**Hand-over: college assembly robots, regional training authority**

The authority equips the workshops of its vocational colleges. It wants a four-axis SCARA robot arm on which trainees learn to pick, place and drive screws. It buys by framework tender, 500 arms a year, lowest compliant bid. The ceiling is €7,500 an arm without cabinet, so we must build it for about €4,500.

**The work**
- Reach 625 mm, stroke 150 mm, payload 2 kg rated and 5 kg at most.
- Full reach up to 100° either side of straight ahead.
- A 90° swing, stretched out with 5 kg, in 0.6 s.
- Repeats to ±0.05 mm.
- Presses down with 200 N and holds 3 N m about the tool's axis.
- The bare tool end comes within 20 mm of the table.

**The place**
- Dry workshop, IP20, 700 mm under the guard's roof.
- 25 kg at most; two staff lift it into place.
- Steel table: four M8 threads on a 125 mm square, and two 6 mm dowels 130 mm apart, 46 mm ahead of its centre.
- Tools clamp on a 20 mm round shaft end, 30 mm of it free.
- The cabinet exists: four 200 V servo outputs, 900 W in all. Its live cable ends in a 42-pole size 10B socket connector.
- 26 signal wires and two 6 mm air lines must be available on the outer half of the arm.

**The trainees**
- They will run it into its end stops at full speed. A college technician must put that right in 30 minutes with hand tools, without changing an arm or a joint.
- It must know its position after ten weeks without power.
- With the emergency stop pressed, a load must not drop, yet a trapped hand must be freed without tools.

**Ourselves**

We machine aluminium and assemble. We have no foundry, and the budget covers one dedicated tool.

---

**What the stretched arm asks**

The hardest swing is 90° at full reach with 5 kg. The load alone has 5 × 0.625² = 2.0 kg m² about the shoulder; with the arm I estimate 5 kg m². At 135 N m that accelerates at 27 rad/s², so the swing takes 2 × √(1.57 / 27) = 0.48 s and peaks at about 375°/s.

Pressing with 200 N at full reach tilts the shoulder's bearing with 125 N m and the elbow's with 55 N m. A trainee's crash at full speed brings ½ × 5 × 6.5², about 100 J, to the shoulder's stop.

**Lift the tool, not the arm**

The vertical stroke could sit at the column and carry the whole arm. I estimate that this would lift nearly 20 kg with the load, about 190 N. A sliding shaft at the tip lifts 5.8 kg, or 57 N, so the lift goes there.

The reach splits into 350 and 275 mm. Two equal arms of 312.5 mm would fold closer to the shoulder, to 188 mm instead of 201 at 145° of elbow. But the load's inertia at the elbow would be 0.49 kg m² instead of 0.38, and speed matters more here.

**Cables over the top**

Cables could run through hollow joints. Each motor would then stand beside its joint with an extra belt stage, at two joints. The cost aim rules that out. A 30 mm conduit arches from the base to the outer arm, and both joints take plain reducers with the motor on the axis.

The arch uses the headroom. Its crest is about 605 mm over the table near straight ahead. With the shoulder at 130° the fittings are only some 290 mm apart, and a half circle on straight legs puts the crest near 650 mm.

The bundle twists by an estimated 245° on 0.81 m at the ends of the ranges, or 302° a metre; the cables are rated for 360.

**Shoulder and elbow**

Both use the same 400 W servo, 1.27 N m rated, with strain wave reducers because gear backlash would spoil ±0.05 mm.

- Shoulder: size 25, 81:1 with the hat held. 375°/s needs 5,060 rpm of the motor's 6,000. The motor gives 1.27 × 81 = 103 N m before losses, against 60 rated for the axis.
- Elbow: size 20, 51:1. 600°/s needs 5,100 rpm. The motor gives 65 N m before losses, against 25 rated.

Each reducer has its own crossed-roller bearing, which carries the arm. A turned flange centres the shoulder's motor and reducer on each other, so the base's bore has no part in their alignment.

**One shaft for lift and roll**

A hollow 20 mm ball screw spline, 410 mm long, carries two nuts. Separate screw and guide shafts would need a wider tip.

- Lift: a 200 W servo turns the screw nut through a 22:33 belt. Pressing with 200 N takes 200 × 0.020 / 2π = 0.64 N m at the nut and 0.42 at the motor, which has 0.64. Its 1.3 N m brake holds 1.3 × 1.5 × 2π / 0.020 = 610 N.
- Roll: a 100 W servo gives 0.32 N m. Through a 2:1 belt alone that would be 0.64 N m, short of the 3 asked. An 8:1 gearhead ahead of the belt makes it 16:1 and 4.5 N m rated. At the 8 N m peak the belt pulls 8 / 0.0286 = 280 N of 420 allowed.

Roll alone would screw the shaft up or down, so the lift motor turns with it.

**Arms without a foundry**

Castings would need patterns and an outside foundry. Base and both arms are milled from 6061-T6 and anodised, which asks for pockets that open to a face and corners that a cutter can reach. The inner arm is cut out from below into ten cells with 6.5 mm corners, between crossed 7 mm ribs. These carry its torsion when the elbow is bent.

The one dedicated tool goes to the hood, in ABS with 3 mm outer walls and 1° of draft. Its four side holes are drilled afterwards, so the tool opens straight. Round parts are turned from bar, except the two toothed pulleys on the nuts, which are milled. Covers are laser cut from 5052 sheet, motor plates and deck bracket from steel. Cushions are turned from polyurethane rod, which needs no tool.

**Stops that bend**

Three millimetres of rubber cannot take 100 J gently: even crushed flat it would average 33 kN. So at the shoulder and the elbow each cushion sits on a pin of 42CrMo4, tempered to 30 HRC, that bends before its seat gives way.

The 13.9 mm shoulder pin yields at 13.9³ / 6 × 850 MPa = 380 N m, about 31 kN at the arm's flank; I estimate 50 kN for the seat. 100 J bends it by 0.26 rad, or 15°. The 9.9 mm elbow pin yields at 137 N m, about 13 kN against an estimated 20. Both unscrew from outside with a hexagon key.

**Power off and emergency stop**

All four motors have absolute encoders with battery-backed turn counts. At 0.1 mA each, one 2.4 Ah cell lasts 2,400 / 0.4 = 6,000 h, and ten weeks are 1,680 h. There are two cells, each with its own fuse and diode, so one can be changed while the other holds.

The lift and the roll have spring brakes. A button on the arm's deck releases both from a permanent 24 V supply, also with the stop pressed. The roll's brake makes its motor 30 mm longer, so the hood's crown stands at 464 mm. Shoulder and elbow have to be pushed by hand, slowly, against their reducers' friction and the motors' shorted windings.

**Assembly and service**

The shoulder drive is built on the bench and lowered into the column. The inner arm bolts on, then the outer arm with its elbow drive. Roll drive, ball screw unit and lift drive follow from above, and the tested harness goes in on its bracket. The hood closes over it, and the harness's free end drops into the base without being turned. In the box, keyed plugs join it to tails from the rear panel, so it is changed as a unit.

**Check against the brief**

- Reach: met, 350 + 275 = 625 mm.
- Stroke: met, 159 mm between buffers for 150 used.
- Payload of 2 and 5 kg: shown for the drives only, with 57 N on a lift rated for 250; the bearings' tilting capacity is to be confirmed with the supplier.
- Full reach to 100°: met, ±130°.
- Swing: 0.48 s by estimate; to be tested.
- ±0.05 mm: to be tested. The gearhead's 3 arcmin leave 0.025° at the tool.
- 200 N and 3 N m: met by the drives, 250 N and 4.5 N m rated. With the elbow bent I estimate 0.4 mm of give at the tool under 250 N; to be tested.
- Tool end near the table: met, 2 mm at the lower buffer and 11 mm at worst within the 150 mm.
- IP20: met, with a 2 mm gap in the shaft's well against 12.5 allowed; the belts and the well need no seals.
- Headroom: the shaft peaks at 571 mm; the conduit's 650 mm is to be tested.
- Mass: met by estimate, 21.4 kg.
- Table and cabinet plug: met, with bolts on a 125 mm square, dowels 130 mm apart and 46 ahead, and 42 pins in size 10B.
- Shaft end: met, 37 mm free.
- 900 W: to be tested. The motors' ratings add up to 1,100 W, and the 0.48 s swing alone peaks at 135 × 6.5 = 880 W before losses. Spread over 0.6 s it peaks at about 460 W, so the controller must cap the total.
- Wires and air: met, by a 26-pole socket and two bulkheads on the deck.
- Crash repair in 30 minutes: to be tested, above all how easily a bent pin comes out, and whether the reducers' bearings survive, since they take most of the blow's reaction. First their load, up to 31 kN, and the rotors' jolt on the teeth must be set against the supplier's limits; thinner pins would lower both. The lift's crash is open too: 5.8 kg at 1.1 m/s bring 3.5 J to a buffer with 1.35 mm of give above its screws, or 2.6 kN on average, and the motor's share comes on top. Buffer, collar clamps and ball screw must be sized for it.
- Ten weeks without power: met.
- Emergency stop: holding the load is met by the brakes' sums; freeing a hand is to be tested. The lift's brake holds 610 N against 57, but alone it would let the shaft screw itself down by turning the roll. The load drives that with 57 × 0.020 / 2π = 0.18 N m, against an estimated 0.5 N m of drag, which can fade with wear. So the roll's motor has a spring brake too, which holds 0.32 × 16 = 5.1 N m; it is still to be tried with 5 kg. The same button releases it, or a turned tool could hold a hand fast. The force that frees a hand sideways is to be measured. Whoever presses the release must support the load, because the shaft then sinks, slowed only by the shorted windings of the lift and roll motors; how fast it sinks with 5 kg is to be measured.
- Cost: not costed; to be summed against the €4,500 before we bid. The outside conduit, plain reducers, equal 400 W motors and single mould serve it.

Trade-offs that I accept:
- The shoulder's cushions stand only 1° past its range.
- Beyond 95° of shoulder the controller limits the elbow to 85° the same way, to keep clear of the rear plug. Only software does this, so a stop or a guard for the plug is still to be designed.
- The roll has no stop.
- Changing a belt means lifting out the ball screw unit. Its shaft must clear the roll pulley's bore, which takes 290 + 410 = 700 mm, all the height under the guard's roof, so the arm comes off the table first.

design.py (build123d, millimetres) builds the pieces and their assembly, and ends with product, the parts list, where each made piece names the folder of its shop programs. Its other words: bodies: what moves as one, the first standing still; joins: how the copies of a body hold; joints: a tree, each at 0 in the pose drawn; stops: copies that meet at the end of a range; couples: gears, screws, belts and cables; cables: drawn only; order: each copy with the way it comes from, and how far; show: about six seconds of the product at work; stands: false if it is held, hung or bolted down; mounted: what a wall, door or bench holds; in_place: wound, tied or threaded where it sits; yearly: how many are made in a year; spec: the ratings, loads, sizes and flows of such a product; drives: what moves each axis; tools: tool points with their payload; unit: two parts of one bought reducer or screw; tolerances: datums, sizes and fits that matter, by piece. Part 1 of 4:

FILE: design.py
"""Four-axis table SCARA: reach 625 mm, stroke 150 mm (159 between its buffers), payload 2 kg rated and 5 kg at most."""
import functools
import math
from collections import namedtuple

from build123d import *


# Names that end in _Z are heights over the table. Base, arms and hood are drawn at these heights,
# each about its own joint's axis; the arms point along +x, the base's box along +x is its rear.


def ring(r, count, start=0.0, x=0.0):
    """Points evenly spaced on a circle about (x, 0)."""
    turns = [math.radians(start + 360 * k / count) for k in range(count)]
    return [(x + r * math.cos(a), r * math.sin(a)) for a in turns]


def pairs(xs, y):
    """Points on both sides of the centre line."""
    return [(x, side * y) for x in xs for side in (-1, 1)]


# ---------------------------------------------------------------- axes
INNER_L, OUTER_L = 350, 275
SHOULDER_POSE, ELBOW_POSE, ROLL_POSE = -27, 117, -82  # from straight ahead (-x), from stretched out, from the lower collar's slit ahead
SHOULDER_RANGE, ELBOW_RANGE, ROLL_RANGE = 130, 145, 360
HOME_MARK_W, HOME_MARK_H = 3, 4  # each axis has a pair of marks that meet at its datum

# ---------------------------------------------------------------- shop standards
PITCH = {3: 0.5, 4: 0.7, 5: 0.8, 6: 1.0, 8: 1.25}
CLEAR = {3: 3.4, 4: 4.5, 5: 5.5, 6: 6.6, 8: 9}
COUNTERBORE = {3: 6.2, 4: 7.5, 8: 13.25}
COUNTERSINK = 9.2  # for ISO 10642 M4
RUN_OUT = 3  # pitches of drilled hole under a blind thread
LEAD_IN = 0.5
SLIP, PILOT_PLAY = 0.03, 0.08  # a bought, ground pilot and a turned one are this much under their bores
CLOSE_SLIP, PRESS = 0.015, 0.02  # the h7 pilots of motors and reducers are this much under their bores, and a pin's hole under its pin
CORD, GROOVE_W, GROOVE_H = 1.5, 2, 1.15  # O-rings and their grooves
# A stop pin stands deep in its seat and is screwed into the seat's floor, by a hexagon socket in its free end
StopPin = namedtuple("StopPin", "d out sunk thread stud key socket")
PIN_PLAY, PIN_EDGE, KEY_PLAY, CHIP_ROOM = 0.1, 0.3, 0.1, 1.5

# ---------------------------------------------------------------- bought drives
Servo = namedtuple("Servo", "frame corner pilot circle shaft reach flange stator brake encoder key_w key_l")
SERVO_400 = Servo(60, 80, 50, 70, 14, 30, 7.5, 73.5, 0, 22, 5, 16)
SERVO_200 = Servo(60, 80, 50, 70, 14, 30, 7.5, 47.5, 28, 22, 5, 16)
SERVO_100 = Servo(40, 54, 30, 46, 8, 25, 5, 50.5, 30, 18, 3, 12)
PILOT_H, SOCKET_H, SOCKET_W, SOCKET_L = 3, 12, 18, 13
Wave = namedtuple("Wave", "outside output ring_l length flex outer_circle inner_circle screw big_seal small_seal")
WAVE_25 = Wave(110, 85, 22, 34, 62.4, 102, 77, 4, 90, 66)
WAVE_20 = Wave(90, 70, 20.5, 29, 50.8, 84, 62, 3, 74, 54)
RING_SCREWS, OUTPUT_SCREWS = 12, 16
WEB = 15.5  # between a joint's motor and its reducer; the motor's threads stay blind in it, so that no grease passes
DIAPHRAGM_T, DIAPHRAGM_GAP, RIM_LAND = 0.8, 1.5, 1  # a hat sits on its bolting rim only: its seat is recessed under the diaphragm
MOTOR_THREAD, MOTOR_SEAL, END_THREAD = 9.5, 54, 13
GENERATOR_WEB = 4
GEARHEAD_W, GEARHEAD_L, GEARHEAD_PILOT, GEARHEAD_CIRCLE, GEARHEAD_RATIO = 42, 50, 30, 46, 8
GEARHEAD_SHAFT, GEARHEAD_REACH, GEARHEAD_KEY_W, GEARHEAD_KEY_L = 13, 32, 5, 16
CARRIER_D, CARRIER_H, CARRIER_BACK, SUN_D, SUN_L = 32, 14, 23, 16, 23
SUN_PORT_D, SUN_PORT_BACK = 6, 42  # a key reaches the input hub's clamp screw here

# ---------------------------------------------------------------- base
FOOT_W, FOOT_H, FOOT_R, FOOT_BLEND = 150, 16, 10, 3
RELIEF_W, RELIEF_H = 68, 1.5
SPOT_FROM, SPOT_H, SPOT_R = 52, 0.5, 10.5
FOOT_BOLTS, FOOT_BOLT_L = pairs((-62.5, 62.5), 62.5), 25
TABLE = FOOT_BOLT_L - FOOT_H + SPOT_H  # how deep the bolts go into the steel table; in the assembly their tips are at z = 0
DOWELS, DOWEL_D = pairs((-46,), 65), 6
EDGE_HOLE_Y, EDGE_HOLE_Z, EDGE_HOLE_L = 23, 8.5, 6
COLUMN_D, BASE_Z, BASE_CHAMFER = 131, 155, 1
BOX_W, BOX_X, BOX_Z, BOX_NOOK = 87, 139, 7, 3.5
BOX_BLEND = 10.5  # between column and box
ROOM_W, ROOM_X, ROOM_Z, ROOM_R = 75, 62, (13, 132), 11  # the box's inside
LEDGE_X, LEDGE_Z, LEDGE_GAP = 121, 113, 44  # a ledge under each side of the roof anchors a stop
PASS_W, PASS_X, PASS_Z = 40, 46, (20, 64)  # cable way into the column
SHELF_Z, SHELF_H, SHELF_D, MOTOR_ROOM_D = 126, 36, 92, 104
FLANGE_D, FLANGE_RIM, FLANGE_LIP, FLANGE_BOSS_D = 114, 5, 5, 88  # the motor flange's lip centres the reducer on the motor
RETAINERS, RETAINER_THREAD = ring(WAVE_25.outer_circle / 2, 2), 10  # two screws make one unit of flange and reducer
FLANGE_PIN, FLANGE_PIN_D, FLANGE_PIN_L, FLANGE_PIN_OUT = [(0, WAVE_25.outer_circle / 2)], 4, 10, 5.5  # clocks that unit in the base
PIN_HOLE_D, PIN_HOLE_L = 4.3, 7
BOTTOM_D, BOTTOM_SCREWS = 126, ring(57, 4, 45)
BASE_FITTING_X, FITTING_THREAD, FITTING_PITCH = 109, 32, 1.5
# The fitting is screwed into a bush, which drops into a plain bore; a set screw behind the panel holds it at any angle
BUSH_D, BUSH_L, BUSH_THREAD, BUSH_CORE, BUSH_BORE = 36, BASE_Z - ROOM_Z[1], 12.5, 15, 25
BUSH_SCREW, BUSH_SCREW_L, BUSH_SCREW_Z, BUSH_GROOVE_W, BUSH_GROOVE_H = 5, 12, 137.5, 5.2, 0.75
POSTS, POST_D, POST_H, POST_HOLE, POST_BORE = pairs((106,), 31.5), 20, 18, 10, 13.5  # the arm meets them at 131 degrees
SHOULDER_PIN = StopPin(14, 16.5, 32, 8, 10.5, 5, 4)  # each post is a cap over such a pin
BASE_MARK_H = 1.5  # a groove in the column's top, under the inner arm's notch
SHOULDER_GEAR_Z = SHELF_Z + FLANGE_RIM
SHOULDER_MOTOR_Z = SHOULDER_GEAR_Z - WEB
HOLDER_AT, HOLDER_SCREW_X = (BASE_FITTING_X, 4), 12  # the cells lie on the box's floor, right behind the panel
# On the wall between box and column, as (y, z)
BOARD_Z, BOARD_SCREW_Y, EARTH_SCREWS = 96, 27, [(29, 36), (-29, 36)]
BOARD_L, BOARD_W, BOARD_T, SPACER_H = 62, 26, 1.6, 5
HOLDER_L, HOLDER_W, HOLDER_H, HOLDER_FLOOR, CELL_D, CELL_L, CELL_GAP = 58, 34, 13, 2, 14.5, 50.5, 15.4

# Rear panel, as (y, z)
PANEL_T, PANEL_R = 4, 2
PANEL_SCREWS = [(y, z) for z in (12.5, 149) for y in (-38, 38)]
PLUG_AT, PLUG_CUTOUT, PLUG_GASKET = (14, 79), (35.5, 60), 1
PLUG_SCREWS = pairs((-16, 16), 41.5)  # size 10B bulkhead housing, 83 x 32
PLUG_PINS, INSERT_SCREWS = [(4.4 * (i - 2.5), 5.6 * (k - 3)) for i in range(6) for k in range(7)], pairs((-13.5, 13.5), 28.5)  # its insert, 57 x 27
LEVER_PIVOT, LEVER_STUD_D = (13, 12.5), 4
DSUB_AT, DSUB_PITCH = (-24, 103), 33.3  # D-sub shell A
DSUB_BACK, DSUB_CUTOUT = (27.5, 10.7), (30.5, 13)  # its rear shell, and the IEC 60807 cut-out for mounting from the front
PANEL_AIR, AIR_THREAD = [(-24, 72), (-24, 47)], 12

# ---------------------------------------------------------------- inner arm
SHOULDER_R, ELBOW_R, WAIST_R = 57, 50, 1800
UNDER_Z, UPPER_Z = (163, 184), (205, 222)  # at the shoulder, at the elbow
UNDER_RAMP, UPPER_RAMP, RAMP_R = (95, 300), (85, 268), 500
SHOULDER_HUB_Z, ELBOW_HUB_Z, ELBOW_GAP = 158, 229.5, 1
SHOULDER_SEAT_Z = SHOULDER_GEAR_Z + WAVE_25.length
ELBOW_SEAT_Z = 226
CAP_T, CAP_PLAY = 2, 0.4
SHOULDER_CAP_D, SHOULDER_CAP_SCREWS = 106, ring(29, 3)
ELBOW_CAP_D, ELBOW_CAP_Z, ELBOW_CAP_R = 82, 190, 19
SHOULDER_GRIP, ELBOW_GRIP = 27, 23  # of the circular splines' screws
SHOULDER_GREASE, ELBOW_GREASE, GREASE_H = 60, 48, 5
HUB_POCKET_D, HUB_POCKET_Z = 44, 178
# Crossed ribs carry the arm's torsion; the first pair meets the walls where the shoulder's stops strike
RIB_X, RIB_BAY, RIB_BAYS, RIB_T, RIB_SPAN, CELL_R, ARM_ROOF = 92, 64, 3, 7, 83, 6.5, 6
ARM_CHAMFER, CHAMFER_RUN_OUT = 1, 35  # the upper edge's ends short of the elbow's axis, the lower edge's short of the shoulder's
CHAMFER_PILOT = 0.3  # the chamfer mill's point runs so far outside the arm
STRIKER, STRIKER_Z, STRIKER_D, STRIKER_L = [(INNER_L - 58, 0)], UPPER_Z[1] - 0.5, 8, 16  # an M8 head on a spot face

# ---------------------------------------------------------------- outer arm
TIP_R, BELLY_Z, DECK_Z = 47.5, 237, 278
BELLY_R, BELLY_FROM, BELLY_PILOT = 4, 26, 1  # the rounded lower edge runs out ahead of the hub
ELBOW_GEAR_Z = ELBOW_SEAT_Z + WAVE_20.length
MOTOR_POCKET_W, MOTOR_POCKET_R = 63, 9
TRAYS, TRAY_W, TRAY_Z, POCKET_R = [(76, 149), (155, 230)], 60, 243, 11
BUMPERS, BUMPER_D, BUMPER_H, BUMPER_BORE = pairs((57.5,), 15), 16, 14, 9.7  # they meet the striker at 151 degrees
ELBOW_PIN = StopPin(10, BUMPER_H, 30, 6, 10, 4, 3.5)  # each is a solid ring on such a pin
ACCESSORY_HOLES = pairs((110, 130, 205, 225), 38)
SHOULDER_MARK, ELBOW_MARK = [(0, -SHOULDER_R - 0.5)], [(0, -ELBOW_R - 0.5)]
HOOD_SCREW_X, HOOD_SCREW_Z, HOOD_HOLE = (43, 241), 283, 5
LUG_L, LUG_T, LUG_Z, LUG_R, LUG_PLAY = 14, 8, 289, 2, 0.4

# ---------------------------------------------------------------- ball screw spline
SHAFT_D, SHAFT_BORE, SHAFT_L, SHAFT_Z, LEAD, STARTS = 20, 10, 410, 63, 20, 2
SHAFT_CHAMFER = 0.8
SNAP_WIRE, SNAP_BELOW, SNAP_SEAT_D = 2, 2.5, 22.1  # a DIN 7993 ring under the shaft's top, shut in by the upper collar
SHAFT_MARK_Z, NOSE_MARK_W, NOSE_MARK_H = 79.5, 1.5, 1  # a dimple on the shaft's rear land meets a notch in the nose's face: the datum of lift and roll
BALL_R, BALL_DEEP, SPLINE_R, SPLINE_DEEP = 1.8, 1.3, 1.3, 0.8
SPLINE_ANGLES = [120 * k + side * 18 for k in range(3) for side in (-1, 1)]
NUT_RING_D, NUT_FLANGE_D, NUT_FLANGE_H, NUT_RING_L = 56, 72, 6, 21
NUT_SCREWS = ring(32, 6, 30)
SPLINE_SEAT_Z, SPLINE_NUT_Z, SPLINE_NUT_L, SPLINE_NUT_D, SPLINE_CIRCLE = 262, 219, 63, 43.5, 36
SPLINE_TAIL_D, SPLINE_TAIL_L = 36, 7
SCREW_SEAT_Z, SCREW_NUT_Z, SCREW_NUT_L, SCREW_NUT_D, SCREW_CIRCLE = 346, 318, 49, 40, 31
PULLEY_SCREWS = 4
NOSE_Z, NOSE_D, NOSE_HOLE, NOSE_FLOOR = 216, (43, 60), 24, 2.5
NOSE_FLANGE_D, NOSE_FLANGE_H, NOSE_SCREWS = 83, 4, ring(35.5, 3)
HOUSING_PILOT, HOUSING_FOOT_D, HOUSING_FOOT_H, HOUSING_BORE, HOUSING_NECK_Z = 73, 87, 5, 62, 326
HOUSING_WINDOW_Z, HOUSING_WINDOW_X, HOUSING_GAP = 322, -8, 61  # the belts leave here; the foot is open, to come down over them
HOUSING_SCREWS = [(40 * math.cos(math.radians(a)), 40 * math.sin(math.radians(a))) for a in (-105, -45, 45, 105)]
STOP_Z, STOP_D, STOP_BORE, STOP_T, STOP_HOLE = 394, 50, SPLINE_NUT_D + 2, 4, 23  # the bore clears the nut's turning race
COLLAR_D, COLLAR_H, COLLAR_CHAMFER, COLLAR_SLIT, LOWER_COLLAR_Z = 40, 12, 0.3, 1.5, 100
CLAMP_X, CLAMP_SEAT = 15, 7.5
BUFFER_H, BUFFER_BORE, BUFFER_GRIP, BUFFER_SCREWS = 6, 20.5, 3, ring(15, 3, 60)
LIFT_DOWN = SHAFT_Z + SHAFT_L - COLLAR_H - BUFFER_H - STOP_Z
LIFT_UP = NOSE_Z - LOWER_COLLAR_Z - COLLAR_H - BUFFER_H

# ---------------------------------------------------------------- belt drives, 5GT (GT3 5M), a profile for positioning
BELT_PITCH, PITCH_LINE = 5, 0.57
ROOT_R, TOOTH_DEEP, FLANK_ANGLE, TOOTH_TIP_R = 1.52, 1.99, 9, 0.5  # the 5GT pulley's groove
# screws and fixings: of plate and risers, from the motor's axis; slack: how far the plate goes forward to take the belt; jack: the tension screws' length
Stage = namedtuple("Stage", "big small length width belt_z plate_z plate_l screws fixings grip slack jack")
LIFT = Stage(33, 22, 350, 9, 307, 323, 66, (-14, 24), (-4, 34), 31, 8, 20)  # its risers end short at the rear, where a spanner works the roll's tension screws
ROLL = Stage(36, 18, 475, 15, 279.5, 297, 46, (-16, 16), (-5.5, 5.5), 11, 2, 16)
BELT_ROOM = 0.75  # of teeth each side of the belt
PULLEY_PILOT_H, PULLEY_BORE, PULLEY_WEB, PULLEY_RIM, PULLEY_RELIEF = 2, 21, 8, 9.5, 1
GUIDE_T, GUIDE_OVER = 1.25, 2  # the nut pulleys' lower flanges
SPIGOT_D, SPIGOT_L, SPIGOT_PRESS, GUIDE_HUB_D = 49, 4, 0.08, 54  # the roll's is a ring, pressed on
HUB_D, HUB_SLIT, HUB_SCREW_X, HUB_SEAT, END_WASHER = 30, 0.75, -10.5, 6, (5.5, 18, 2)  # the drive pulleys' clamp hubs stand on a washer at the shaft's end
PLATE_T, PLATE_W, PLATE_R, SLOT_L = 4, 87, 4, 3
RISER_Y, RISER_W, RISER_LUG_L, RISER_LUG_H, TENSION_H = 36, 10, 6, 7, 2.5

# ---------------------------------------------------------------- hood and deck
HOOD_WALL, HOOD_DRAFT, HOOD_EDGE_R, HOOD_Z = 3, 1, 9, DECK_Z + 0.5
HOOD_DECK_Z, HUMP_X, HUMP_Z, HUMP_R, HOLLOW_R = 454, 168, 464, 285, 100  # clear of the roll's motor with its brake
WELL_D, WELL_Z, WELL_WALL, WELL_BLEND = 54, 388, 1.8, 0.8
DECK_FITTING_X, WINDOW_W, WINDOW_X, WINDOW_R = -12, 43, 66, 4
DECK_AIR, BUTTON_X, BUTTON_THREAD, DECK_DSUB_X = pairs((21,), 11), 38, 16, 57
DECK_SCREWS = pairs((42,), 28)
BRACKET_W, BRACKET_X, BRACKET_R, BRACKET_TOE_X, BRACKET_FOOT_W = 48, 81, 4, 53, 70
BRACKET_SCREWS, BRACKET_EAR_L, BRACKET_EAR_R, BRACKET_EARTH_Z = pairs((61,), 28.5), 22, 7, 380

# ---------------------------------------------------------------- conduit, NW 26
CONDUIT_D, CONDUIT_BORE = 30, 25.6
FITTING_D, FITTING_H, FITTING_TAIL, FITTING_SEAT, FITTING_HEX, FITTING_HEX_H = 40, 31, 10, 10, 36, 7
FITTING_BODY_D = 37
INSERT_D, INSERT_H, INSERT_KEY = 33, 8, 2  # the fitting's slit rubber insert grips each cable; it is keyed under a notch in the fitting's rim
Slot = namedtuple("Slot", "d r angle")  # a cable and its place in the bundle, as it lies in the deck's fitting
BUNDLE = {"user": Slot(8, 8.6, 0), "elbow encoder": Slot(5, 10.1, 47), "lift encoder": Slot(5, 10.1, 81), "lift motor": Slot(5.5, 9.9, 116),
          "left air": Slot(6, 9.6, 155), "right air": Slot(6, 9.6, -163), "roll motor": Slot(5.5, 9.9, -124), "roll encoder": Slot(5, 10.1, -88),
          "elbow motor": Slot(6, 9.6, -51), "brake": Slot(4.5, 2.8, 123), "earth": Slot(3, 3, -120)}
ARCH = [(116, 509, 46), (300, 590, 0)]  # way from the base's fitting, height, slope
ARCH_LEAN = 12  # where it enters the deck's fitting
TWIST_SHARES = (1, 1, 0.65, 0.3, 0, 0, 0)  # of the bundle's twist, from the base to the deck
# In the box each cable ends in a latched, keyed plug that passes the fitting's hole; the sockets are on tails from the rear panel
Inline = namedtuple("Inline", "x y length")
POWER_PLUG, ENCODER_PLUG, BRAKE_PLUG, USER_PLUG = Inline(9.6, 9.6, 32), Inline(7.4, 9.7, 25), Inline(7.4, 6.7, 25), Inline(14, 12, 21)
INLINE_Z, CRIMP_DEEP = 50, 7  # their lower ends; the shoulder's leads come from below, and their plugs stand upside down
INLINES = {"lift motor": (POWER_PLUG, 99, 2), "brake": (BRAKE_PLUG, 99, 33), "roll motor": (POWER_PLUG, 99, 13), "elbow motor": (POWER_PLUG, 99, 24),
           "lift encoder": (ENCODER_PLUG, 86, 7.5), "elbow encoder": (ENCODER_PLUG, 86, 18.5), "roll encoder": (ENCODER_PLUG, 86, 29.5), "user": (USER_PLUG, 89, -31),
           "shoulder motor": (POWER_PLUG, 85, -4), "shoulder encoder": (ENCODER_PLUG, 99, -9)}

UP, DOWN = (Align.CENTER, Align.CENTER, Align.MIN), (Align.CENTER, Align.CENTER, Align.MAX)
CENTRE, AT_ELBOW, AT_TIP = [(0, 0)], [(INNER_L, 0)], [(OUTER_L, 0)]


# ================================================================ features
def at_x(x, points):
    return [(x + u, v) for u, v in points]


def facing(z, up):
    """A face at height z, into which holes go upward or downward."""
    return Plane((0, 0, z), x_dir=(1, 0, 0), z_dir=(0, 0, -1 if up else 1))


def spots(face, points):
    """Places on a face; a face that looks down keeps the points' x and y."""
    flip = -1 if face.z_dir.Z < -0.5 else 1
    return Locations(*[face.location * Pos(x, flip * y) for x, y in points])


def sink(face, points, d, depth, lead=0.0):
    """Round holes into a face, with a lead-in if a part slides in."""
    with spots(face, points):
        Cylinder(d / 2, depth, align=DOWN, mode=Mode.SUBTRACT)
        if lead:
            Cone(d / 2, d / 2 + lead, lead, align=DOWN, mode=Mode.SUBTRACT)


def tap(face, points, d, depth):
    """Blind threads, with the tap drill's run-out."""
    sink(face, points, d, depth)
    sink(face, points, d - PITCH[d], depth + RUN_OUT * PITCH[d])


def countersink(face, points):
    with spots(face, points):
        Cone(CLEAR[4] / 2, COUNTERSINK / 2, (COUNTERSINK - CLEAR[4]) / 2, align=DOWN, mode=Mode.SUBTRACT)


def section(*outline):
    """A half section (radius, height) to revolve about z."""
    with BuildSketch(Plane.XZ) as s:
        Polygon(*outline, align=None)
    return s.sketch


def seal_groove(z, bore, up):
    r, floor = (bore + CORD - GROOVE_W) / 2, z + up * GROOVE_H
    revolve(section((r, z), (r + GROOVE_W, z), (r + GROOVE_W, floor), (r, floor)), Axis.Z, mode=Mode.SUBTRACT)


def rounded(z, x0, x1, width, r):
    """The plan of a pocket on the centre line."""
    with BuildSketch(Plane.XY.offset(z)) as s:
        with Locations(((x0 + x1) / 2, 0)):
            RectangleRounded(x1 - x0, width, r)
    return s.sketch


def d_shape(z, length, width):
    """A D-sub's shell or cut-out, long side along y."""
    with BuildSketch(Plane.XY.offset(z)) as s:
        Trapezoid(length, width, 80, rotation=90)
        fillet(s.vertices(), 2)
    return s.sketch


def hexagon(z, across):
    with BuildSketch(Plane.XY.offset(z)) as s:
        RegularPolygon(across / 2, 6, major_radius=False)
    return s.sketch


def diaphragm_d(wave):
    """A hat flexes inside this diameter; its rim and O-ring lie outside."""
    return wave.big_seal + CORD - GROOVE_W - 2 * RIM_LAND


def pin_seat(face, points, pin, depth):
    """A stop pin's seat, with a thread from its floor down to that depth."""
    sink(face, points, pin.d, pin.sunk, LEAD_IN)
    sink(face, points, pin.thread, depth)


def stop_pin_section(pin):
    """z = 0 is the shoulder that stands on the seat's floor. From the stud's tip: thread, relief, shank."""
    r, stud, pitch = (pin.d - PIN_PLAY) / 2, pin.thread / 2, PITCH[pin.thread]
    neck, top = stud - 0.7 * pitch, pin.sunk + pin.out
    return [(neck, -pin.stud), (stud, stud - neck - pin.stud), (stud, -2 * pitch), (neck, -2 * pitch), (neck, 0), (r - LEAD_IN, 0), (r, LEAD_IN), (r, top - PIN_EDGE), (r - PIN_EDGE, top)]


def make_stop_pin(pin):
    top = pin.sunk + pin.out
    with BuildPart() as p:
        revolve(section((0, -pin.stud), *stop_pin_section(pin), (0, top)), Axis.Z)
        sink(facing(top, False), CENTRE, pin.key + KEY_PLAY, pin.socket + CHIP_ROOM)
        extrude(hexagon(top - pin.socket, pin.key), pin.socket, mode=Mode.SUBTRACT)
    return p.part


# ================================================================ base
def column_plan():
    with BuildSketch() as s:
        Circle(COLUMN_D / 2)
        Rectangle(BOX_X, BOX_W, align=(Align.MIN, Align.CENTER))
        fillet(s.vertices().filter_by(lambda v: 0 < v.X < BOX_X - 1 and abs(v.Y) > 1), BOX_BLEND)
    return s.sketch


def foot_plan():
    """Foot and box, seen from below."""
    with BuildSketch() as s:
        RectangleRounded(FOOT_W, FOOT_W, FOOT_R)
        Rectangle(BOX_X, BOX_W, align=(Align.MIN, Align.CENTER))
        fillet(s.vertices().filter_by(lambda v: abs(v.X - FOOT_W / 2) + abs(abs(v.Y) - BOX_W / 2) < 0.1), BOX_NOOK)
    return s.sketch


def spot_plan():
    """The four machined seats of the foot bolts, open to the foot's edges."""
    with BuildSketch() as s:
        with GridLocations(2 * SPOT_FROM + 50, 2 * SPOT_FROM + 50, 2, 2):
            RectangleRounded(50, 50, SPOT_R)
    return s.sketch


def rear_face(x):
    """A face that looks to the rear; its points are (y, z)."""
    return Plane.YZ.offset(x)


def room_plan(width, heights):
    with BuildSketch() as s:
        with Locations((0, sum(heights) / 2)):
            RectangleRounded(width, heights[1] - heights[0], ROOM_R)
    return s.sketch


FRONT_EDGE, EDGE_HOLES = Plane((-FOOT_W / 2, 0, EDGE_HOLE_Z), x_dir=(0, 1, 0), z_dir=(-1, 0, 0)), [(-EDGE_HOLE_Y, 0), (EDGE_HOLE_Y, 0)]
WALL_SCREWS = [(side * BOARD_SCREW_Y, BOARD_Z) for side in (-1, 1)]
FLOOR_SCREWS = [(HOLDER_AT[0] + side * HOLDER_SCREW_X, HOLDER_AT[1]) for side in (-1, 1)]  # driven through the fitting's bore
SHELF_SCREWS = ring(WAVE_25.outer_circle / 2, RING_SCREWS, 15)


def make_base():
    with BuildPart() as p:
        Box(4 * FOOT_W, 4 * FOOT_W, FOOT_H, align=UP)
        extrude(column_plan(), BASE_Z, dir=(0, 0, 1))
        fillet(p.edges().filter_by(lambda e: abs((e @ 0.5).Z - FOOT_H) < 0.01 and abs((e @ 0.5).Y) < FOOT_W / 2 and abs((e @ 0.5).X) < BOX_X - 1), FOOT_BLEND)
        chamfer(p.edges().group_by(Axis.Z)[-1].filter_by(lambda e: (e @ 0.5).X < BOX_X - 1), BASE_CHAMFER)
        extrude(foot_plan(), BASE_Z, dir=(0, 0, 1), mode=Mode.INTERSECT)
        with Locations((FOOT_W / 2, 0)):
            Box(BOX_X, FOOT_W, BOX_Z, align=(Align.MIN, Align.CENTER, Align.MIN), mode=Mode.SUBTRACT)
        # the foot stands on four corner pads
        with PolarLocations(0, 2, 0, 180):
            Box(FOOT_W, RELIEF_W, RELIEF_H, align=UP, mode=Mode.SUBTRACT)
        extrude(Pos(Z=FOOT_H - SPOT_H) * spot_plan(), SPOT_H, mode=Mode.SUBTRACT)
        sink(facing(0, True), FOOT_BOLTS, CLEAR[8], FOOT_H)
        sink(facing(0, True), DOWELS, DOWEL_D, FOOT_H)
        tap(FRONT_EDGE, EDGE_HOLES, 4, EDGE_HOLE_L)
        # column: the shoulder drive's seat above the shelf, motor room below it
        sink(facing(BASE_Z, False), CENTRE, FLANGE_D, BASE_Z - SHELF_Z, LEAD_IN)
        sink(facing(BASE_Z, False), CENTRE, SHELF_D, BASE_Z)
        sink(facing(0, True), CENTRE, MOTOR_ROOM_D, SHELF_Z - SHELF_H)
        sink(facing(0, True), CENTRE, BOTTOM_D, BOX_Z)
        tap(facing(SHELF_Z, False), SHELF_SCREWS, 4, 9.5)
        sink(facing(SHELF_Z, False), FLANGE_PIN, PIN_HOLE_D, PIN_HOLE_L)
        tap(facing(BOX_Z, True), BOTTOM_SCREWS, 4, 10)
        # box
        extrude(rear_face(LEDGE_X) * room_plan(ROOM_W, ROOM_Z), BOX_X, mode=Mode.SUBTRACT)
        extrude(rear_face(ROOM_X) * room_plan(ROOM_W, (ROOM_Z[0], LEDGE_Z)), BOX_X, mode=Mode.SUBTRACT)
        extrude(rear_face(ROOM_X) * room_plan(LEDGE_GAP, (LEDGE_Z - 2 * ROOM_R, ROOM_Z[1])), BOX_X, mode=Mode.SUBTRACT)
        extrude(rear_face(PASS_X) * room_plan(PASS_W, PASS_Z), ROOM_X - PASS_X, mode=Mode.SUBTRACT)
        tap(rear_face(BOX_X), PANEL_SCREWS, 4, 9)
        tap(rear_face(ROOM_X), WALL_SCREWS, 3, 7.5)
        tap(rear_face(ROOM_X), EARTH_SCREWS, 4, 8)
        sink(facing(BOX_Z, True), FLOOR_SCREWS, 3, ROOM_Z[0] - BOX_Z)
        sink(facing(BASE_Z, False), [(BASE_FITTING_X, 0)], BUSH_D, BUSH_L + ROOM_R / 2, LEAD_IN)
        sink(rear_face(BOX_X), [(0, BUSH_SCREW_Z)], BUSH_SCREW, BOX_X - BASE_FITTING_X)
        pin_seat(facing(BASE_Z, False), POSTS, SHOULDER_PIN, BASE_Z - LEDGE_Z + ROOM_R / 2)
        with Locations((0, COLUMN_D / 2, BASE_Z)):
            Box(HOME_MARK_W, COLUMN_D - SHELF_D, BASE_MARK_H, align=DOWN, mode=Mode.SUBTRACT)
    return p.part


def disc_plan(d, holes):
    """A cap for a recess of diameter d."""
    with BuildSketch() as s:
        Circle((d - CAP_PLAY) / 2)
        with Locations(*holes):
            Circle(CLEAR[4] / 2, mode=Mode.SUBTRACT)
    return s.sketch


def make_disc(d, holes):
    with BuildPart() as p:
        extrude(disc_plan(d, holes), CAP_T)
    return p.part


def make_bottom_plate():
    return make_disc(BOTTOM_D, BOTTOM_SCREWS)


PANEL_PLUG_SCREWS = [(PLUG_AT[0] + u, PLUG_AT[1] + v) for u, v in PLUG_SCREWS]
PANEL_JACK_SCREWS = [(DSUB_AT[0], DSUB_AT[1] + side * DSUB_PITCH / 2) for side in (-1, 1)]


def rear_panel_plan():
    """All that the laser cuts."""
    with BuildSketch() as s:
        with Locations((0, (BOX_Z + BASE_Z) / 2)):
            RectangleRounded(BOX_W, BASE_Z - BOX_Z, PANEL_R)
        with Locations(PLUG_AT):
            RectangleRounded(*PLUG_CUTOUT, 2, mode=Mode.SUBTRACT)
        with Locations(DSUB_AT):
            add(d_shape(0, *DSUB_CUTOUT), mode=Mode.SUBTRACT)
        with Locations(*PANEL_AIR):
            Circle(AIR_THREAD / 2 + 0.15, mode=Mode.SUBTRACT)
        with Locations(*PANEL_SCREWS):
            Circle(CLEAR[4] / 2, mode=Mode.SUBTRACT)
    return s.sketch


def make_rear_panel():
    with BuildPart() as p:
        extrude(rear_panel_plan(), PANEL_T)
        sink(facing(PANEL_T, False), PANEL_PLUG_SCREWS, 4, PANEL_T)
        sink(facing(PANEL_T, False), PANEL_JACK_SCREWS, 3, PANEL_T)
    return p.part


def servo_holes(servo):
    return ring(servo.circle / 2, 4, 45)


def motor_flange_section():
    """z = 0 lies on the motor. The reducer's register and the motor's pilot are one bore in two steps."""
    r, bore, register, c = (FLANGE_D - PILOT_PLAY) / 2, SERVO_400.pilot / 2, WAVE_25.outside / 2, LEAD_IN
    boss, seat, top, relief = FLANGE_BOSS_D / 2, WEB - FLANGE_RIM, WEB + FLANGE_LIP, diaphragm_d(WAVE_25) / 2
    outside = [(boss - c, 0), (boss, c), (boss, seat), (r - c, seat), (r, seat + c), (r, top)]
    return outside, [(register + c, top), (register, top - c), (register, WEB), (relief, WEB), (relief, WEB - DIAPHRAGM_GAP), (bore, WEB - DIAPHRAGM_GAP), (bore, c), (bore + c, 0)]


def make_motor_flange():
    outside, inside = motor_flange_section()
    with BuildPart() as p:
        revolve(section(*outside, *inside), Axis.Z)
        sink(facing(WEB, False), SHELF_SCREWS + RETAINERS, CLEAR[4], WEB)
        countersink(facing(WEB - FLANGE_RIM, True), RETAINERS)
        sink(facing(WEB, False), FLANGE_PIN, FLANGE_PIN_D - PRESS, WEB)
        tap(facing(0, True), servo_holes(SERVO_400), 4, MOTOR_THREAD)
        seal_groove(0, MOTOR_SEAL, 1)
        seal_groove(WEB, WAVE_25.big_seal, -1)
    return p.part


def bush_section():
    """z = 0 is the face that the fitting is screwed down on; the set screw's groove runs all round."""
    r, thread, core, c = (BUSH_D - PILOT_PLAY) / 2, FITTING_THREAD / 2, (FITTING_THREAD - FITTING_PITCH) / 2, LEAD_IN
    high, low = (BUSH_SCREW_Z - BASE_Z + side * BUSH_GROOVE_W / 2 for side in (1, -1))
    outside = [(r, 0), (r, high), (r - BUSH_GROOVE_H, high), (r - BUSH_GROOVE_H, low), (r, low), (r, -BUSH_L)]
    return outside, [(BUSH_BORE / 2 + c, -BUSH_L), (BUSH_BORE / 2, c - BUSH_L), (BUSH_BORE / 2, -BUSH_CORE - c), (BUSH_BORE / 2 + c, -BUSH_CORE),
                     (core, -BUSH_CORE), (core, -BUSH_THREAD), (thread, -BUSH_THREAD), (thread, 0)]


def make_fitting_bush():
    outside, inside = bush_section()
    with BuildPart() as p:
        revolve(section(*outside, *inside), Axis.Z)
    return p.part


def make_shoulder_bumper_pin():
    return make_stop_pin(SHOULDER_PIN)


def post_section():
    """A polyurethane cap, stretched over its pin."""
    r, bore, top, c = POST_D / 2, POST_BORE / 2, SHOULDER_PIN.out, LEAD_IN
    return [(r, 0), (r, POST_H - c), (r - c, POST_H)], [(POST_HOLE / 2, POST_H), (POST_HOLE / 2, top), (bore, top), (bore, 0)]


def make_shoulder_bumper():
    outside, inside = post_section()
    with BuildPart() as p:
        revolve(section(*outside, *inside), Axis.Z)
    return p.part


def make_battery_board():
    with BuildPart() as p:
        with BuildSketch():
            Rectangle(BOARD_L, BOARD_W)
            with GridLocations(2 * BOARD_SCREW_Y, 0, 2, 1):
                Circle(1.6, mode=Mode.SUBTRACT)
        extrude(amount=BOARD_T)
    return p.part


# ================================================================ inner arm
def inner_arm_plan():
    """Two round hubs, joined by hollow arcs."""
    x = ((WAIST_R + SHOULDER_R) ** 2 - (WAIST_R + ELBOW_R) ** 2 + INNER_L**2) / (2 * INNER_L)
    centre, elbow = Vector(x, math.sqrt((WAIST_R + SHOULDER_R) ** 2 - x**2)), Vector(INNER_L, 0)
    a, b, waist = centre.normalized() * SHOULDER_R, elbow + (centre - elbow).normalized() * ELBOW_R, centre.Y - WAIST_R
    with BuildSketch() as s:
        with BuildLine():
            ThreePointArc(a, (-SHOULDER_R, 0), (a.X, -a.Y))
            ThreePointArc((a.X, -a.Y), (x, -waist), (b.X, -b.Y))
            ThreePointArc((b.X, -b.Y), (INNER_L + ELBOW_R, 0), b)
            ThreePointArc(b, (x, waist), a)
        make_face()
    return s.sketch


def inner_arm_side():
    """The crank, as (x, z)."""
    rear, front = -SHOULDER_R - 20, INNER_L + ELBOW_R + 20
    under, upper = ([(rear, z[0]), (x[0], z[0]), (x[1], z[1]), (front, z[1])] for x, z in ((UNDER_RAMP, UNDER_Z), (UPPER_RAMP, UPPER_Z)))
    with BuildSketch() as s:
        Polygon(*under, *upper[::-1], align=None)
        fillet(s.vertices().filter_by(lambda v: 0 < v.X < INNER_L), RAMP_R)
    return s.sketch


def output_screws(wave, x=0):
    return ring(wave.inner_circle / 2, OUTPUT_SCREWS, 180 / OUTPUT_SCREWS, x)


ELBOW_CAP_SCREWS = ring(ELBOW_CAP_R, 3)


def chamfer_path(upper):
    """The way of the chamfer mill in plan, from one flank round the arm's end to the other."""
    x = INNER_L - CHAMFER_RUN_OUT if upper else CHAMFER_RUN_OUT
    kept = split(offset(inner_arm_plan(), CHAMFER_PILOT), Plane.YZ.offset(x), Keep.BOTTOM if upper else Keep.TOP)
    return Wire(kept.edges().filter_by(GeomType.CIRCLE))


def crank():
    """The arm between its two flat ends."""
    with BuildPart() as p:
        extrude(Pos(Z=SHOULDER_HUB_Z) * inner_arm_plan(), ELBOW_HUB_Z - SHOULDER_HUB_Z)
        extrude(Plane.XZ * inner_arm_side(), SHOULDER_R + 10, both=True, mode=Mode.INTERSECT)
    return p.part


def crank_edges():
    """What the chamfer mill takes from the upper and the lower edge, with its run-outs."""
    body, deep, taken = crank(), ARM_CHAMFER + CHAMFER_PILOT, []
    for upper, z, hub, way in ((True, UPPER_Z[1], INNER_L, -1), (False, UNDER_Z[0], 0, 1)):
        face = Shell(body.faces().filter_by(lambda f: f.normal_at().Z * way < -0.5))
        rim = body.edges().filter_by(lambda e: e.bounding_box().size.X > 1 and face.distance_to(e @ 0.5) < 0.01)
        taken.append(split(body - chamfer(rim, ARM_CHAMFER), Plane.YZ.offset(hub + way * CHAMFER_RUN_OUT), Keep.BOTTOM if upper else Keep.TOP))
        point = revolve(section((0, z + way * deep), (deep, z), (0, z)), Axis.Z)
        taken += [Pos(chamfer_path(upper) @ end) * point for end in (0, 1)]
    return taken


def arm_cells():
    """The corners of each cell between the ribs, on the ribs' centre lines."""
    half, end, cells = RIB_SPAN / 2, RIB_X + RIB_BAYS * RIB_BAY, []
    for x in range(RIB_X, end, RIB_BAY):
        cells.append([(x - RIB_BAY / 2, 0), (x, -half), (x + RIB_BAY / 2, 0), (x, half)])
        cells += [[(x + RIB_BAY / 2, 0), (x + RIB_BAY, side * half), (x, side * half)][::side] for side in (-1, 1)]
    return cells + [[(end - RIB_BAY / 2, 0), (end, -half), (end, half)]]


def cell_plan(corners, inset=0.0):
    """A cell's pocket, or a line so far inside it."""
    with BuildSketch() as s:
        Polygon(*corners, align=None)
        offset(amount=-RIB_T / 2 - inset)
        if inset < CELL_R:
            fillet(s.vertices(), CELL_R - inset)
    return s.sketch


def crank_height(heights, ramp, x):
    return heights[0] + (heights[1] - heights[0]) * min(max((x - ramp[0]) / (ramp[1] - ramp[0]), 0), 1)


def cell_roof(plan):
    return round(crank_height(UPPER_Z, UPPER_RAMP, plan.bounding_box().min.X)) - ARM_ROOF


def make_inner_arm():
    cap_z, body, edges, cells = UPPER_Z[0] - CAP_T, crank(), crank_edges(), [cell_plan(corners) for corners in arm_cells()]
    with BuildPart() as p:
        add(body)
        for edge in edges:
            add(edge, mode=Mode.SUBTRACT)
        with Locations((0, 0, SHOULDER_HUB_Z)):
            Cylinder(SHOULDER_R, UNDER_Z[0] + 5 - SHOULDER_HUB_Z, align=UP)
        with Locations((INNER_L, 0, ELBOW_HUB_Z)):
            Cylinder(ELBOW_R, ELBOW_HUB_Z - UPPER_Z[1] + 5, align=DOWN)
        for cell in cells:
            extrude(Pos(Z=SHOULDER_HUB_Z) * cell, cell_roof(cell) - SHOULDER_HUB_Z, dir=(0, 0, 1), mode=Mode.SUBTRACT)
        sink(facing(SHOULDER_HUB_Z, True), SHOULDER_MARK, HOME_MARK_W, HOME_MARK_H)
        sink(facing(ELBOW_HUB_Z, False), at_x(INNER_L, ELBOW_MARK), HOME_MARK_W, HOME_MARK_H)
        # shoulder: the circular spline sits in from below, its screws and the cap from above
        sink(facing(SHOULDER_HUB_Z, True), CENTRE, WAVE_25.output, SHOULDER_SEAT_Z - SHOULDER_HUB_Z, LEAD_IN)
        sink(facing(SHOULDER_SEAT_Z, True), CENTRE, SHOULDER_GREASE, GREASE_H)
        sink(facing(UPPER_Z[0], False), CENTRE, SHOULDER_CAP_D, CAP_T)
        sink(facing(cap_z, False), CENTRE, HUB_POCKET_D, cap_z - HUB_POCKET_Z)
        sink(facing(cap_z, False), output_screws(WAVE_25), CLEAR[4], cap_z - SHOULDER_SEAT_Z)
        sink(facing(cap_z, False), output_screws(WAVE_25), COUNTERBORE[4], cap_z - SHOULDER_SEAT_Z - SHOULDER_GRIP)
        tap(facing(cap_z, False), SHOULDER_CAP_SCREWS, 4, 10)
        # elbow: the same, the other way up
        sink(facing(ELBOW_HUB_Z, False), AT_ELBOW, WAVE_20.output, ELBOW_HUB_Z - ELBOW_SEAT_Z, LEAD_IN)
        sink(facing(ELBOW_SEAT_Z, False), AT_ELBOW, ELBOW_GREASE, GREASE_H)
        sink(facing(UNDER_Z[0], True), AT_ELBOW, ELBOW_CAP_D, ELBOW_CAP_Z - UNDER_Z[0])
        sink(facing(ELBOW_CAP_Z, True), output_screws(WAVE_20, INNER_L), CLEAR[3], ELBOW_SEAT_Z - ELBOW_CAP_Z)
        sink(facing(ELBOW_CAP_Z, True), output_screws(WAVE_20, INNER_L), COUNTERBORE[3], ELBOW_SEAT_Z - ELBOW_GRIP - ELBOW_CAP_Z)
        tap(facing(ELBOW_CAP_Z, True), at_x(INNER_L, ELBOW_CAP_SCREWS), 4, 10)
        sink(facing(UPPER_Z[1], False), STRIKER, COUNTERBORE[STRIKER_D], UPPER_Z[1] - STRIKER_Z)
        tap(facing(STRIKER_Z, False), STRIKER, STRIKER_D, STRIKER_L + 2)
    return p.part


def make_shoulder_cap():
    return make_disc(SHOULDER_CAP_D, SHOULDER_CAP_SCREWS)


def make_elbow_cap():
    return make_disc(ELBOW_CAP_D, ELBOW_CAP_SCREWS)


# ================================================================ outer arm
TAPER = math.asin((ELBOW_R - TIP_R) / OUTER_L)


def outer_arm_plan(inset=0.0):
    out = Vector(math.sin(TAPER), math.cos(TAPER))
    a, b = out * (ELBOW_R - inset), Vector(OUTER_L, 0) + out * (TIP_R - inset)
    with BuildSketch() as s:
        with BuildLine():
            ThreePointArc(a, (inset - ELBOW_R, 0), (a.X, -a.Y))
            Line((a.X, -a.Y), (b.X, -b.Y))
            ThreePointArc((b.X, -b.Y), (OUTER_L + TIP_R - inset, 0), b)
            Line(b, a)
        make_face()
    return s.sketch


def flank(x, side, inset=0.0):
    """The arm's side at a hood screw, looking outward."""
    out = Vector(math.sin(TAPER), side * math.cos(TAPER), 0)
    along = Vector(math.cos(TAPER), -side * math.sin(TAPER), 0)
    return Plane(out * (ELBOW_R - inset) + along * x + Vector(0, 0, HOOD_SCREW_Z), x_dir=along, z_dir=out)


HOOD_SCREWS = [(x, side) for x in HOOD_SCREW_X for side in (-1, 1)]
LUG_INSET = HOOD_WALL + LUG_PLAY


def lug_plan():
    with BuildSketch() as s:
        for x, side in HOOD_SCREWS:
            middle = flank(x, side, LUG_INSET + LUG_T / 2).origin
            with Locations((middle.X, middle.Y)):
                RectangleRounded(LUG_L, LUG_T, LUG_R, rotation=-side * math.degrees(TAPER))
    return s.sketch


def pitch_r(teeth):
    return teeth * BELT_PITCH / (2 * math.pi)


def motor_x(stage):
    """Where the belt's length puts the motor."""
    rest, step = stage.length - BELT_PITCH * (stage.big + stage.small) / 2, pitch_r(stage.big) - pitch_r(stage.small)
    return round(OUTER_L - (rest + math.sqrt(rest**2 - 8 * step**2)) / 4, 1)


def riser_screws(stage):
    return at_x(motor_x(stage), pairs(stage.fixings, RISER_Y))


ELBOW_RING_SCREWS = ring(WAVE_20.outer_circle / 2, RING_SCREWS)
OUTER_HUB_Z, ELBOW_MOTOR_Z = ELBOW_HUB_Z + ELBOW_GAP, ELBOW_GEAR_Z + WEB


def hub_plan():
    with BuildSketch() as s:
        Circle(ELBOW_R)
    return s.sketch


def belly_path():
    """The way of the corner-rounding cutter, from one side round the tip to the other."""
    path = outer_arm_plan(-BELLY_PILOT).wire()
    ends = [flank(BELLY_FROM, side, -BELLY_PILOT).origin for side in (-1, 1)]
    return path.trim(*sorted(path.param_at_point((e.X, e.Y, 0)) for e in ends))


def belly_edge():
    """What that cutter takes from the lower edge, with its run-out at both ends."""
    with BuildSketch(Plane.XZ) as s:
        Rectangle(BELLY_R + BELLY_PILOT, BELLY_R, align=(Align.MIN, Align.MIN))
        with Locations((BELLY_R + BELLY_PILOT, BELLY_R)):
            Circle(BELLY_R, mode=Mode.SUBTRACT)
    path = Pos(Z=BELLY_Z) * belly_path()
    start = Pos(path @ 0) * Rot(Z=90 + math.degrees(TAPER))
    return [sweep(start * s.sketch, path), *(Pos(path @ end) * revolve(s.sketch, Axis.Z) for end in (0, 1))]

def make_outer_arm():
    deck, belly, edge = facing(DECK_Z, False), facing(BELLY_Z, True), belly_edge()
    with BuildPart() as p:
        extrude(Pos(Z=BELLY_Z) * outer_arm_plan(), DECK_Z - BELLY_Z)
        add(edge, mode=Mode.SUBTRACT)
        extrude(Pos(Z=OUTER_HUB_Z) * hub_plan(), DECK_Z - OUTER_HUB_Z)
        extrude(Pos(Z=DECK_Z) * lug_plan(), LUG_Z - DECK_Z)
        for x, side in HOOD_SCREWS:
            sink(flank(x, side, LUG_INSET), CENTRE, 4, LUG_T)
        sink(facing(OUTER_HUB_Z, True), ELBOW_MARK, HOME_MARK_W, HOME_MARK_H)
        for x0, x1 in TRAYS:
            extrude(rounded(TRAY_Z, x0, x1, TRAY_W, POCKET_R), DECK_Z - TRAY_Z, mode=Mode.SUBTRACT)
        # elbow: reducer from below, motor from above
        sink(facing(OUTER_HUB_Z, True), CENTRE, WAVE_20.outside, ELBOW_GEAR_Z - OUTER_HUB_Z, LEAD_IN)
        sink(facing(ELBOW_GEAR_Z, True), CENTRE, diaphragm_d(WAVE_20), DIAPHRAGM_GAP)
        extrude(rounded(ELBOW_MOTOR_Z, -MOTOR_POCKET_W / 2, MOTOR_POCKET_W / 2, MOTOR_POCKET_W, MOTOR_POCKET_R), DECK_Z - ELBOW_MOTOR_Z, mode=Mode.SUBTRACT)
        sink(facing(ELBOW_MOTOR_Z, False), CENTRE, SERVO_400.pilot, WEB, LEAD_IN)
        tap(facing(ELBOW_MOTOR_Z, False), servo_holes(SERVO_400), 4, MOTOR_THREAD)
        seal_groove(ELBOW_MOTOR_Z, MOTOR_SEAL, -1)
        sink(deck, ELBOW_RING_SCREWS, 3 - PITCH[3], DECK_Z - ELBOW_GEAR_Z)
        sink(facing(ELBOW_GEAR_Z, True), ELBOW_RING_SCREWS, 3, 11)
        # tip: spline nut and housing from above, nose from below
        sink(deck, AT_TIP, HOUSING_PILOT, DECK_Z - SPLINE_SEAT_Z, LEAD_IN)
        sink(facing(SPLINE_SEAT_Z, False), AT_TIP, NUT_RING_D, SPLINE_SEAT_Z - BELLY_Z, LEAD_IN)
        sink(belly, AT_TIP, NOSE_FLANGE_D, NOSE_FLANGE_H)
        sink(facing(SPLINE_SEAT_Z, False), at_x(OUTER_L, NUT_SCREWS), 4 - PITCH[4], SPLINE_SEAT_Z - BELLY_Z)
        sink(facing(SPLINE_SEAT_Z, False), at_x(OUTER_L, NUT_SCREWS), 4, 12)
        tap(facing(BELLY_Z + NOSE_FLANGE_H, True), at_x(OUTER_L, NOSE_SCREWS), 4, 8)
        tap(deck, at_x(OUTER_L, HOUSING_SCREWS) + riser_screws(LIFT) + riser_screws(ROLL), 4, 11)
        tap(deck, BRACKET_SCREWS, 5, 14)
        tap(belly, ACCESSORY_HOLES, 4, 10)
        pin_seat(belly, BUMPERS, ELBOW_PIN, DECK_Z - BELLY_Z)
    return p.part


def make_elbow_bumper_pin():
    return make_stop_pin(ELBOW_PIN)


def make_elbow_bumper():
    """A polyurethane ring, stretched over its pin."""
    with BuildPart() as p:
        Cylinder(BUMPER_D / 2, BUMPER_H, align=UP)
        sink(facing(BUMPER_H, False), CENTRE, BUMPER_BORE, BUMPER_H)
    return p.part


def nose_section():
    """From the tip up; its inside clears the spline nut and its bearing."""
    h, flange, c = BELLY_Z - NOSE_Z, NOSE_FLANGE_D / 2 - 0.05, LEAD_IN
    top, step = h + NOSE_FLANGE_H, SPLINE_NUT_Z + SPLINE_TAIL_L - NOSE_Z - 1
    wide, narrow = SPLINE_NUT_D / 2 + 0.75, SPLINE_TAIL_D / 2 + 0.75
    outside = [(NOSE_D[0] / 2, 0), (NOSE_D[1] / 2, h), (flange, h), (flange, top - c), (flange - c, top)]
    relief = NUT_RING_D / 2 + c
    return outside, [(relief, top), (relief, top - c), (wide, top - c), (wide, step), (narrow, step), (narrow, NOSE_FLOOR), (NOSE_HOLE / 2, NOSE_FLOOR), (NOSE_HOLE / 2, 0)]


def make_nose():
    outside, inside = nose_section()
    with BuildPart() as p:
        revolve(section(*outside, *inside), Axis.Z)
        sink(facing(BELLY_Z - NOSE_Z, True), NOSE_SCREWS, CLEAR[4], NOSE_FLANGE_H)
        countersink(facing(BELLY_Z - NOSE_Z, True), NOSE_SCREWS)
        Box(NOSE_D[1] / 2, NOSE_MARK_W, NOSE_MARK_H, align=(Align.MAX, Align.CENTER, Align.MIN), mode=Mode.SUBTRACT)
    return p.part


HOUSING_H = SCREW_SEAT_Z - DECK_Z


def nut_housing_section():
    """z = 0 is the face that stands on the arm."""
    pilot, foot, body, c = (HOUSING_PILOT - PILOT_PLAY) / 2, HOUSING_FOOT_D / 2, NUT_FLANGE_D / 2, LEAD_IN
    neck, seat = HOUSING_NECK_Z - DECK_Z, NUT_RING_D / 2
    outside = [(pilot - c, -PILOT_H), (pilot, c - PILOT_H), (pilot, 0), (foot, 0), (foot, HOUSING_FOOT_H), (body, HOUSING_FOOT_H), (body, HOUSING_H)]
    return outside, [(seat + c, HOUSING_H), (seat, HOUSING_H - c), (seat, neck), (HOUSING_BORE / 2, neck), (HOUSING_BORE / 2, -PILOT_H)]


def make_nut_housing():
    outside, inside = nut_housing_section()
    with BuildPart() as p:
        revolve(section(*outside, *inside), Axis.Z)
        with Locations((HOUSING_WINDOW_X, 0, HOUSING_FOOT_H)):
            Box(HOUSING_FOOT_D, HOUSING_FOOT_D, HOUSING_WINDOW_Z - DECK_Z - HOUSING_FOOT_H, align=(Align.MAX, Align.CENTER, Align.MIN), mode=Mode.SUBTRACT)
        with Locations((0, 0, -PILOT_H)):
            Box(HOUSING_FOOT_D, HOUSING_GAP, PILOT_H + HOUSING_FOOT_H, align=(Align.MAX, Align.CENTER, Align.MIN), mode=Mode.SUBTRACT)
        sink(facing(HOUSING_FOOT_H, False), HOUSING_SCREWS, CLEAR[4], HOUSING_FOOT_H)
        tap(facing(HOUSING_H, False), NUT_SCREWS, 4, 12)
    return p.part


STOP_H = STOP_Z - SCREW_SEAT_Z - NUT_FLANGE_H


def stop_cap_section():
    r, flange, c = STOP_D / 2, NUT_FLANGE_D / 2, LEAD_IN
    outside = [(flange, 0), (flange, STOP_T), (r, STOP_T), (r, STOP_H - c), (r - c, STOP_H)]
    return outside, [(STOP_HOLE / 2, STOP_H), (STOP_HOLE / 2, STOP_H - STOP_T), (STOP_BORE / 2, STOP_H - STOP_T), (STOP_BORE / 2, 0)]


def make_stop_cap():
    outside, inside = stop_cap_section()
    with BuildPart() as p:
        revolve(section(*outside, *inside), Axis.Z)
        sink(facing(STOP_T, False), NUT_SCREWS, CLEAR[4], STOP_T)
    return p.part


def tip_r(teeth):
    return round(pitch_r(teeth) - PITCH_LINE, 2)


def root_centre(teeth):
    return tip_r(teeth) - TOOTH_DEEP + ROOT_R


def pulley_plan(teeth):
    """5GT: each groove has a round root and open flanks, each tooth rounded tips."""
    lean, tip = math.radians(FLANK_ANGLE), tip_r(teeth)
    foot = Vector(root_centre(teeth) - ROOT_R * math.sin(lean), ROOT_R * math.cos(lean))
    mouth = foot + Vector(math.cos(lean), math.sin(lean)) * TOOTH_DEEP
    with BuildSketch() as groove:
        with BuildLine():
            ThreePointArc(foot, (tip - TOOTH_DEEP, 0), (foot.X, -foot.Y))
            Polyline((foot.X, -foot.Y), (mouth.X, -mouth.Y), mouth, foot)
        make_face()
    with BuildSketch() as s:
        Circle(tip)
        with PolarLocations(0, teeth):
            add(groove.sketch, mode=Mode.SUBTRACT)
        fillet(s.vertices().filter_by(lambda v: math.hypot(v.X, v.Y) > tip - 0.01), TOOTH_TIP_R)
    return s.sketch


# From each nut's end: the lift's pulley hangs under its nut, the roll's reaches down round its nut
LIFT_TEETH = SCREW_NUT_Z - LIFT.belt_z - LIFT.width - BELT_ROOM, SCREW_NUT_Z - LIFT.belt_z + BELT_ROOM
ROLL_TEETH = tuple(ROLL.belt_z - SPLINE_NUT_Z - SPLINE_NUT_L + z for z in (-BELT_ROOM, ROLL.width + BELT_ROOM))
PILOT_LEAD = 0.3


def pulley_hollow(nut_d, circle, top):
    """z = 0 lies on the nut's end; one recess takes the screws' heads, another centres the pulley on the nut."""
    heads, bore = (circle + PULLEY_RIM) / 2, PULLEY_BORE / 2
    return [(heads, top), (heads, PULLEY_WEB), (bore, PULLEY_WEB), (bore, 0), (nut_d / 2, 0), (nut_d / 2, PILOT_LEAD - PULLEY_PILOT_H), (nut_d / 2 + PILOT_LEAD, -PULLEY_PILOT_H)]


def lift_pulley_section():
    """A hub, the teeth, and the flange that the belt runs on."""
    r, (low, high) = tip_r(LIFT.big), LIFT_TEETH
    hub, guide, top = r - TOOTH_DEEP - PULLEY_RELIEF, r + GUIDE_OVER, high + GUIDE_T
    return [(hub, -PULLEY_PILOT_H), (hub, low), (guide, low), (guide, top)], pulley_hollow(SCREW_NUT_D, SCREW_CIRCLE, top)


def make_lift_pulley():
    (outside, inside), teeth = lift_pulley_section(), pulley_plan(LIFT.big)
    with BuildPart() as p:
        extrude(Pos(Z=-PULLEY_PILOT_H) * teeth, LIFT_TEETH[1] + PULLEY_PILOT_H, dir=(0, 0, 1))
        with Locations((0, 0, LIFT_TEETH[1])):
            Cylinder(tip_r(LIFT.big) + GUIDE_OVER + 1, GUIDE_T, align=UP)
        revolve(section(*outside, *inside), Axis.Z, mode=Mode.INTERSECT)
        sink(facing(PULLEY_WEB, False), ring(SCREW_CIRCLE / 2, PULLEY_SCREWS), CLEAR[5], PULLEY_WEB)
    return p.part


def roll_pulley_section():
    """A spigot for the flange, then the teeth; their far end leads the belt on."""
    r, (low, high), spigot = tip_r(ROLL.big), ROLL_TEETH, SPIGOT_D / 2
    outside = [(spigot, low - SPIGOT_L), (spigot, low), (r + 1, low), (r + 1, high - LEAD_IN - 1), (r - LEAD_IN, high)]
    return outside, pulley_hollow(SPLINE_NUT_D, SPLINE_CIRCLE, high) + [(SPLINE_NUT_D / 2 + PILOT_LEAD, low - SPIGOT_L)]


def make_roll_pulley():
    (outside, inside), teeth, (low, high) = roll_pulley_section(), pulley_plan(ROLL.big), ROLL_TEETH
    with BuildPart() as p:
        extrude(Pos(Z=low - SPIGOT_L) * teeth, high - low + SPIGOT_L, dir=(0, 0, 1))
        revolve(section(*outside, *inside), Axis.Z, mode=Mode.INTERSECT)
        sink(facing(PULLEY_WEB, False), ring(SPLINE_CIRCLE / 2, PULLEY_SCREWS), CLEAR[5], PULLEY_WEB)
    return p.part


def pulley_flange_section():
    """z = 0 lies on the teeth's end."""
    bore, hub, guide = (SPIGOT_D - SPIGOT_PRESS) / 2, GUIDE_HUB_D / 2, tip_r(ROLL.big) + GUIDE_OVER
    return [(hub, -SPIGOT_L), (hub, -GUIDE_T), (guide, -GUIDE_T), (guide, 0)], [(bore + PILOT_LEAD, 0), (bore, -PILOT_LEAD), (bore, -SPIGOT_L)]


def make_roll_pulley_flange():
    outside, inside = pulley_flange_section()
    with BuildPart() as p:
        revolve(section(*outside, *inside), Axis.Z)
    return p.part


def riser_sizes(stage):
    """Rear end, start of the lug, front end and seat height, from the motor's axis and the arm's deck."""
    lug = stage.plate_l / 2 + stage.slack
    return stage.screws[0] - RISER_W / 2, lug, lug + RISER_LUG_L, stage.plate_z - DECK_Z


def make_riser(stage):
    rear, lug, front, h = riser_sizes(stage)
    fixing = [(x, 0) for x in stage.fixings]
    with BuildPart() as p:
        with BuildSketch(Plane.XZ):
            Polygon((rear, 0), (front, 0), (front, h + RISER_LUG_H), (lug, h + RISER_LUG_H), (lug, h), (rear, h), align=None)
        extrude(amount=RISER_W / 2, both=True)
        sink(facing(h, False), fixing, CLEAR[4], h)
        sink(facing(h, False), fixing, COUNTERBORE[4], h - stage.grip)
        tap(facing(h, False), [(x, 0) for x in stage.screws], 4, 9)
        sink(rear_face(front), [(0, h + TENSION_H)], 4, RISER_LUG_L)  # tension screw
    return p.part


def make_lift_riser():
    return make_riser(LIFT)


def make_roll_riser():
    return make_riser(ROLL)


def plate_screws(stage):
    return pairs(stage.screws, RISER_Y)


def motor_plate_plan(stage, pilot):
    with BuildSketch() as s:
        RectangleRounded(stage.plate_l, PLATE_W, PLATE_R)
        Circle(pilot / 2 + 0.1, mode=Mode.SUBTRACT)
        with Locations(*plate_screws(stage)):
            SlotCenterToCenter(SLOT_L, CLEAR[4], mode=Mode.SUBTRACT)
    return s.sketch
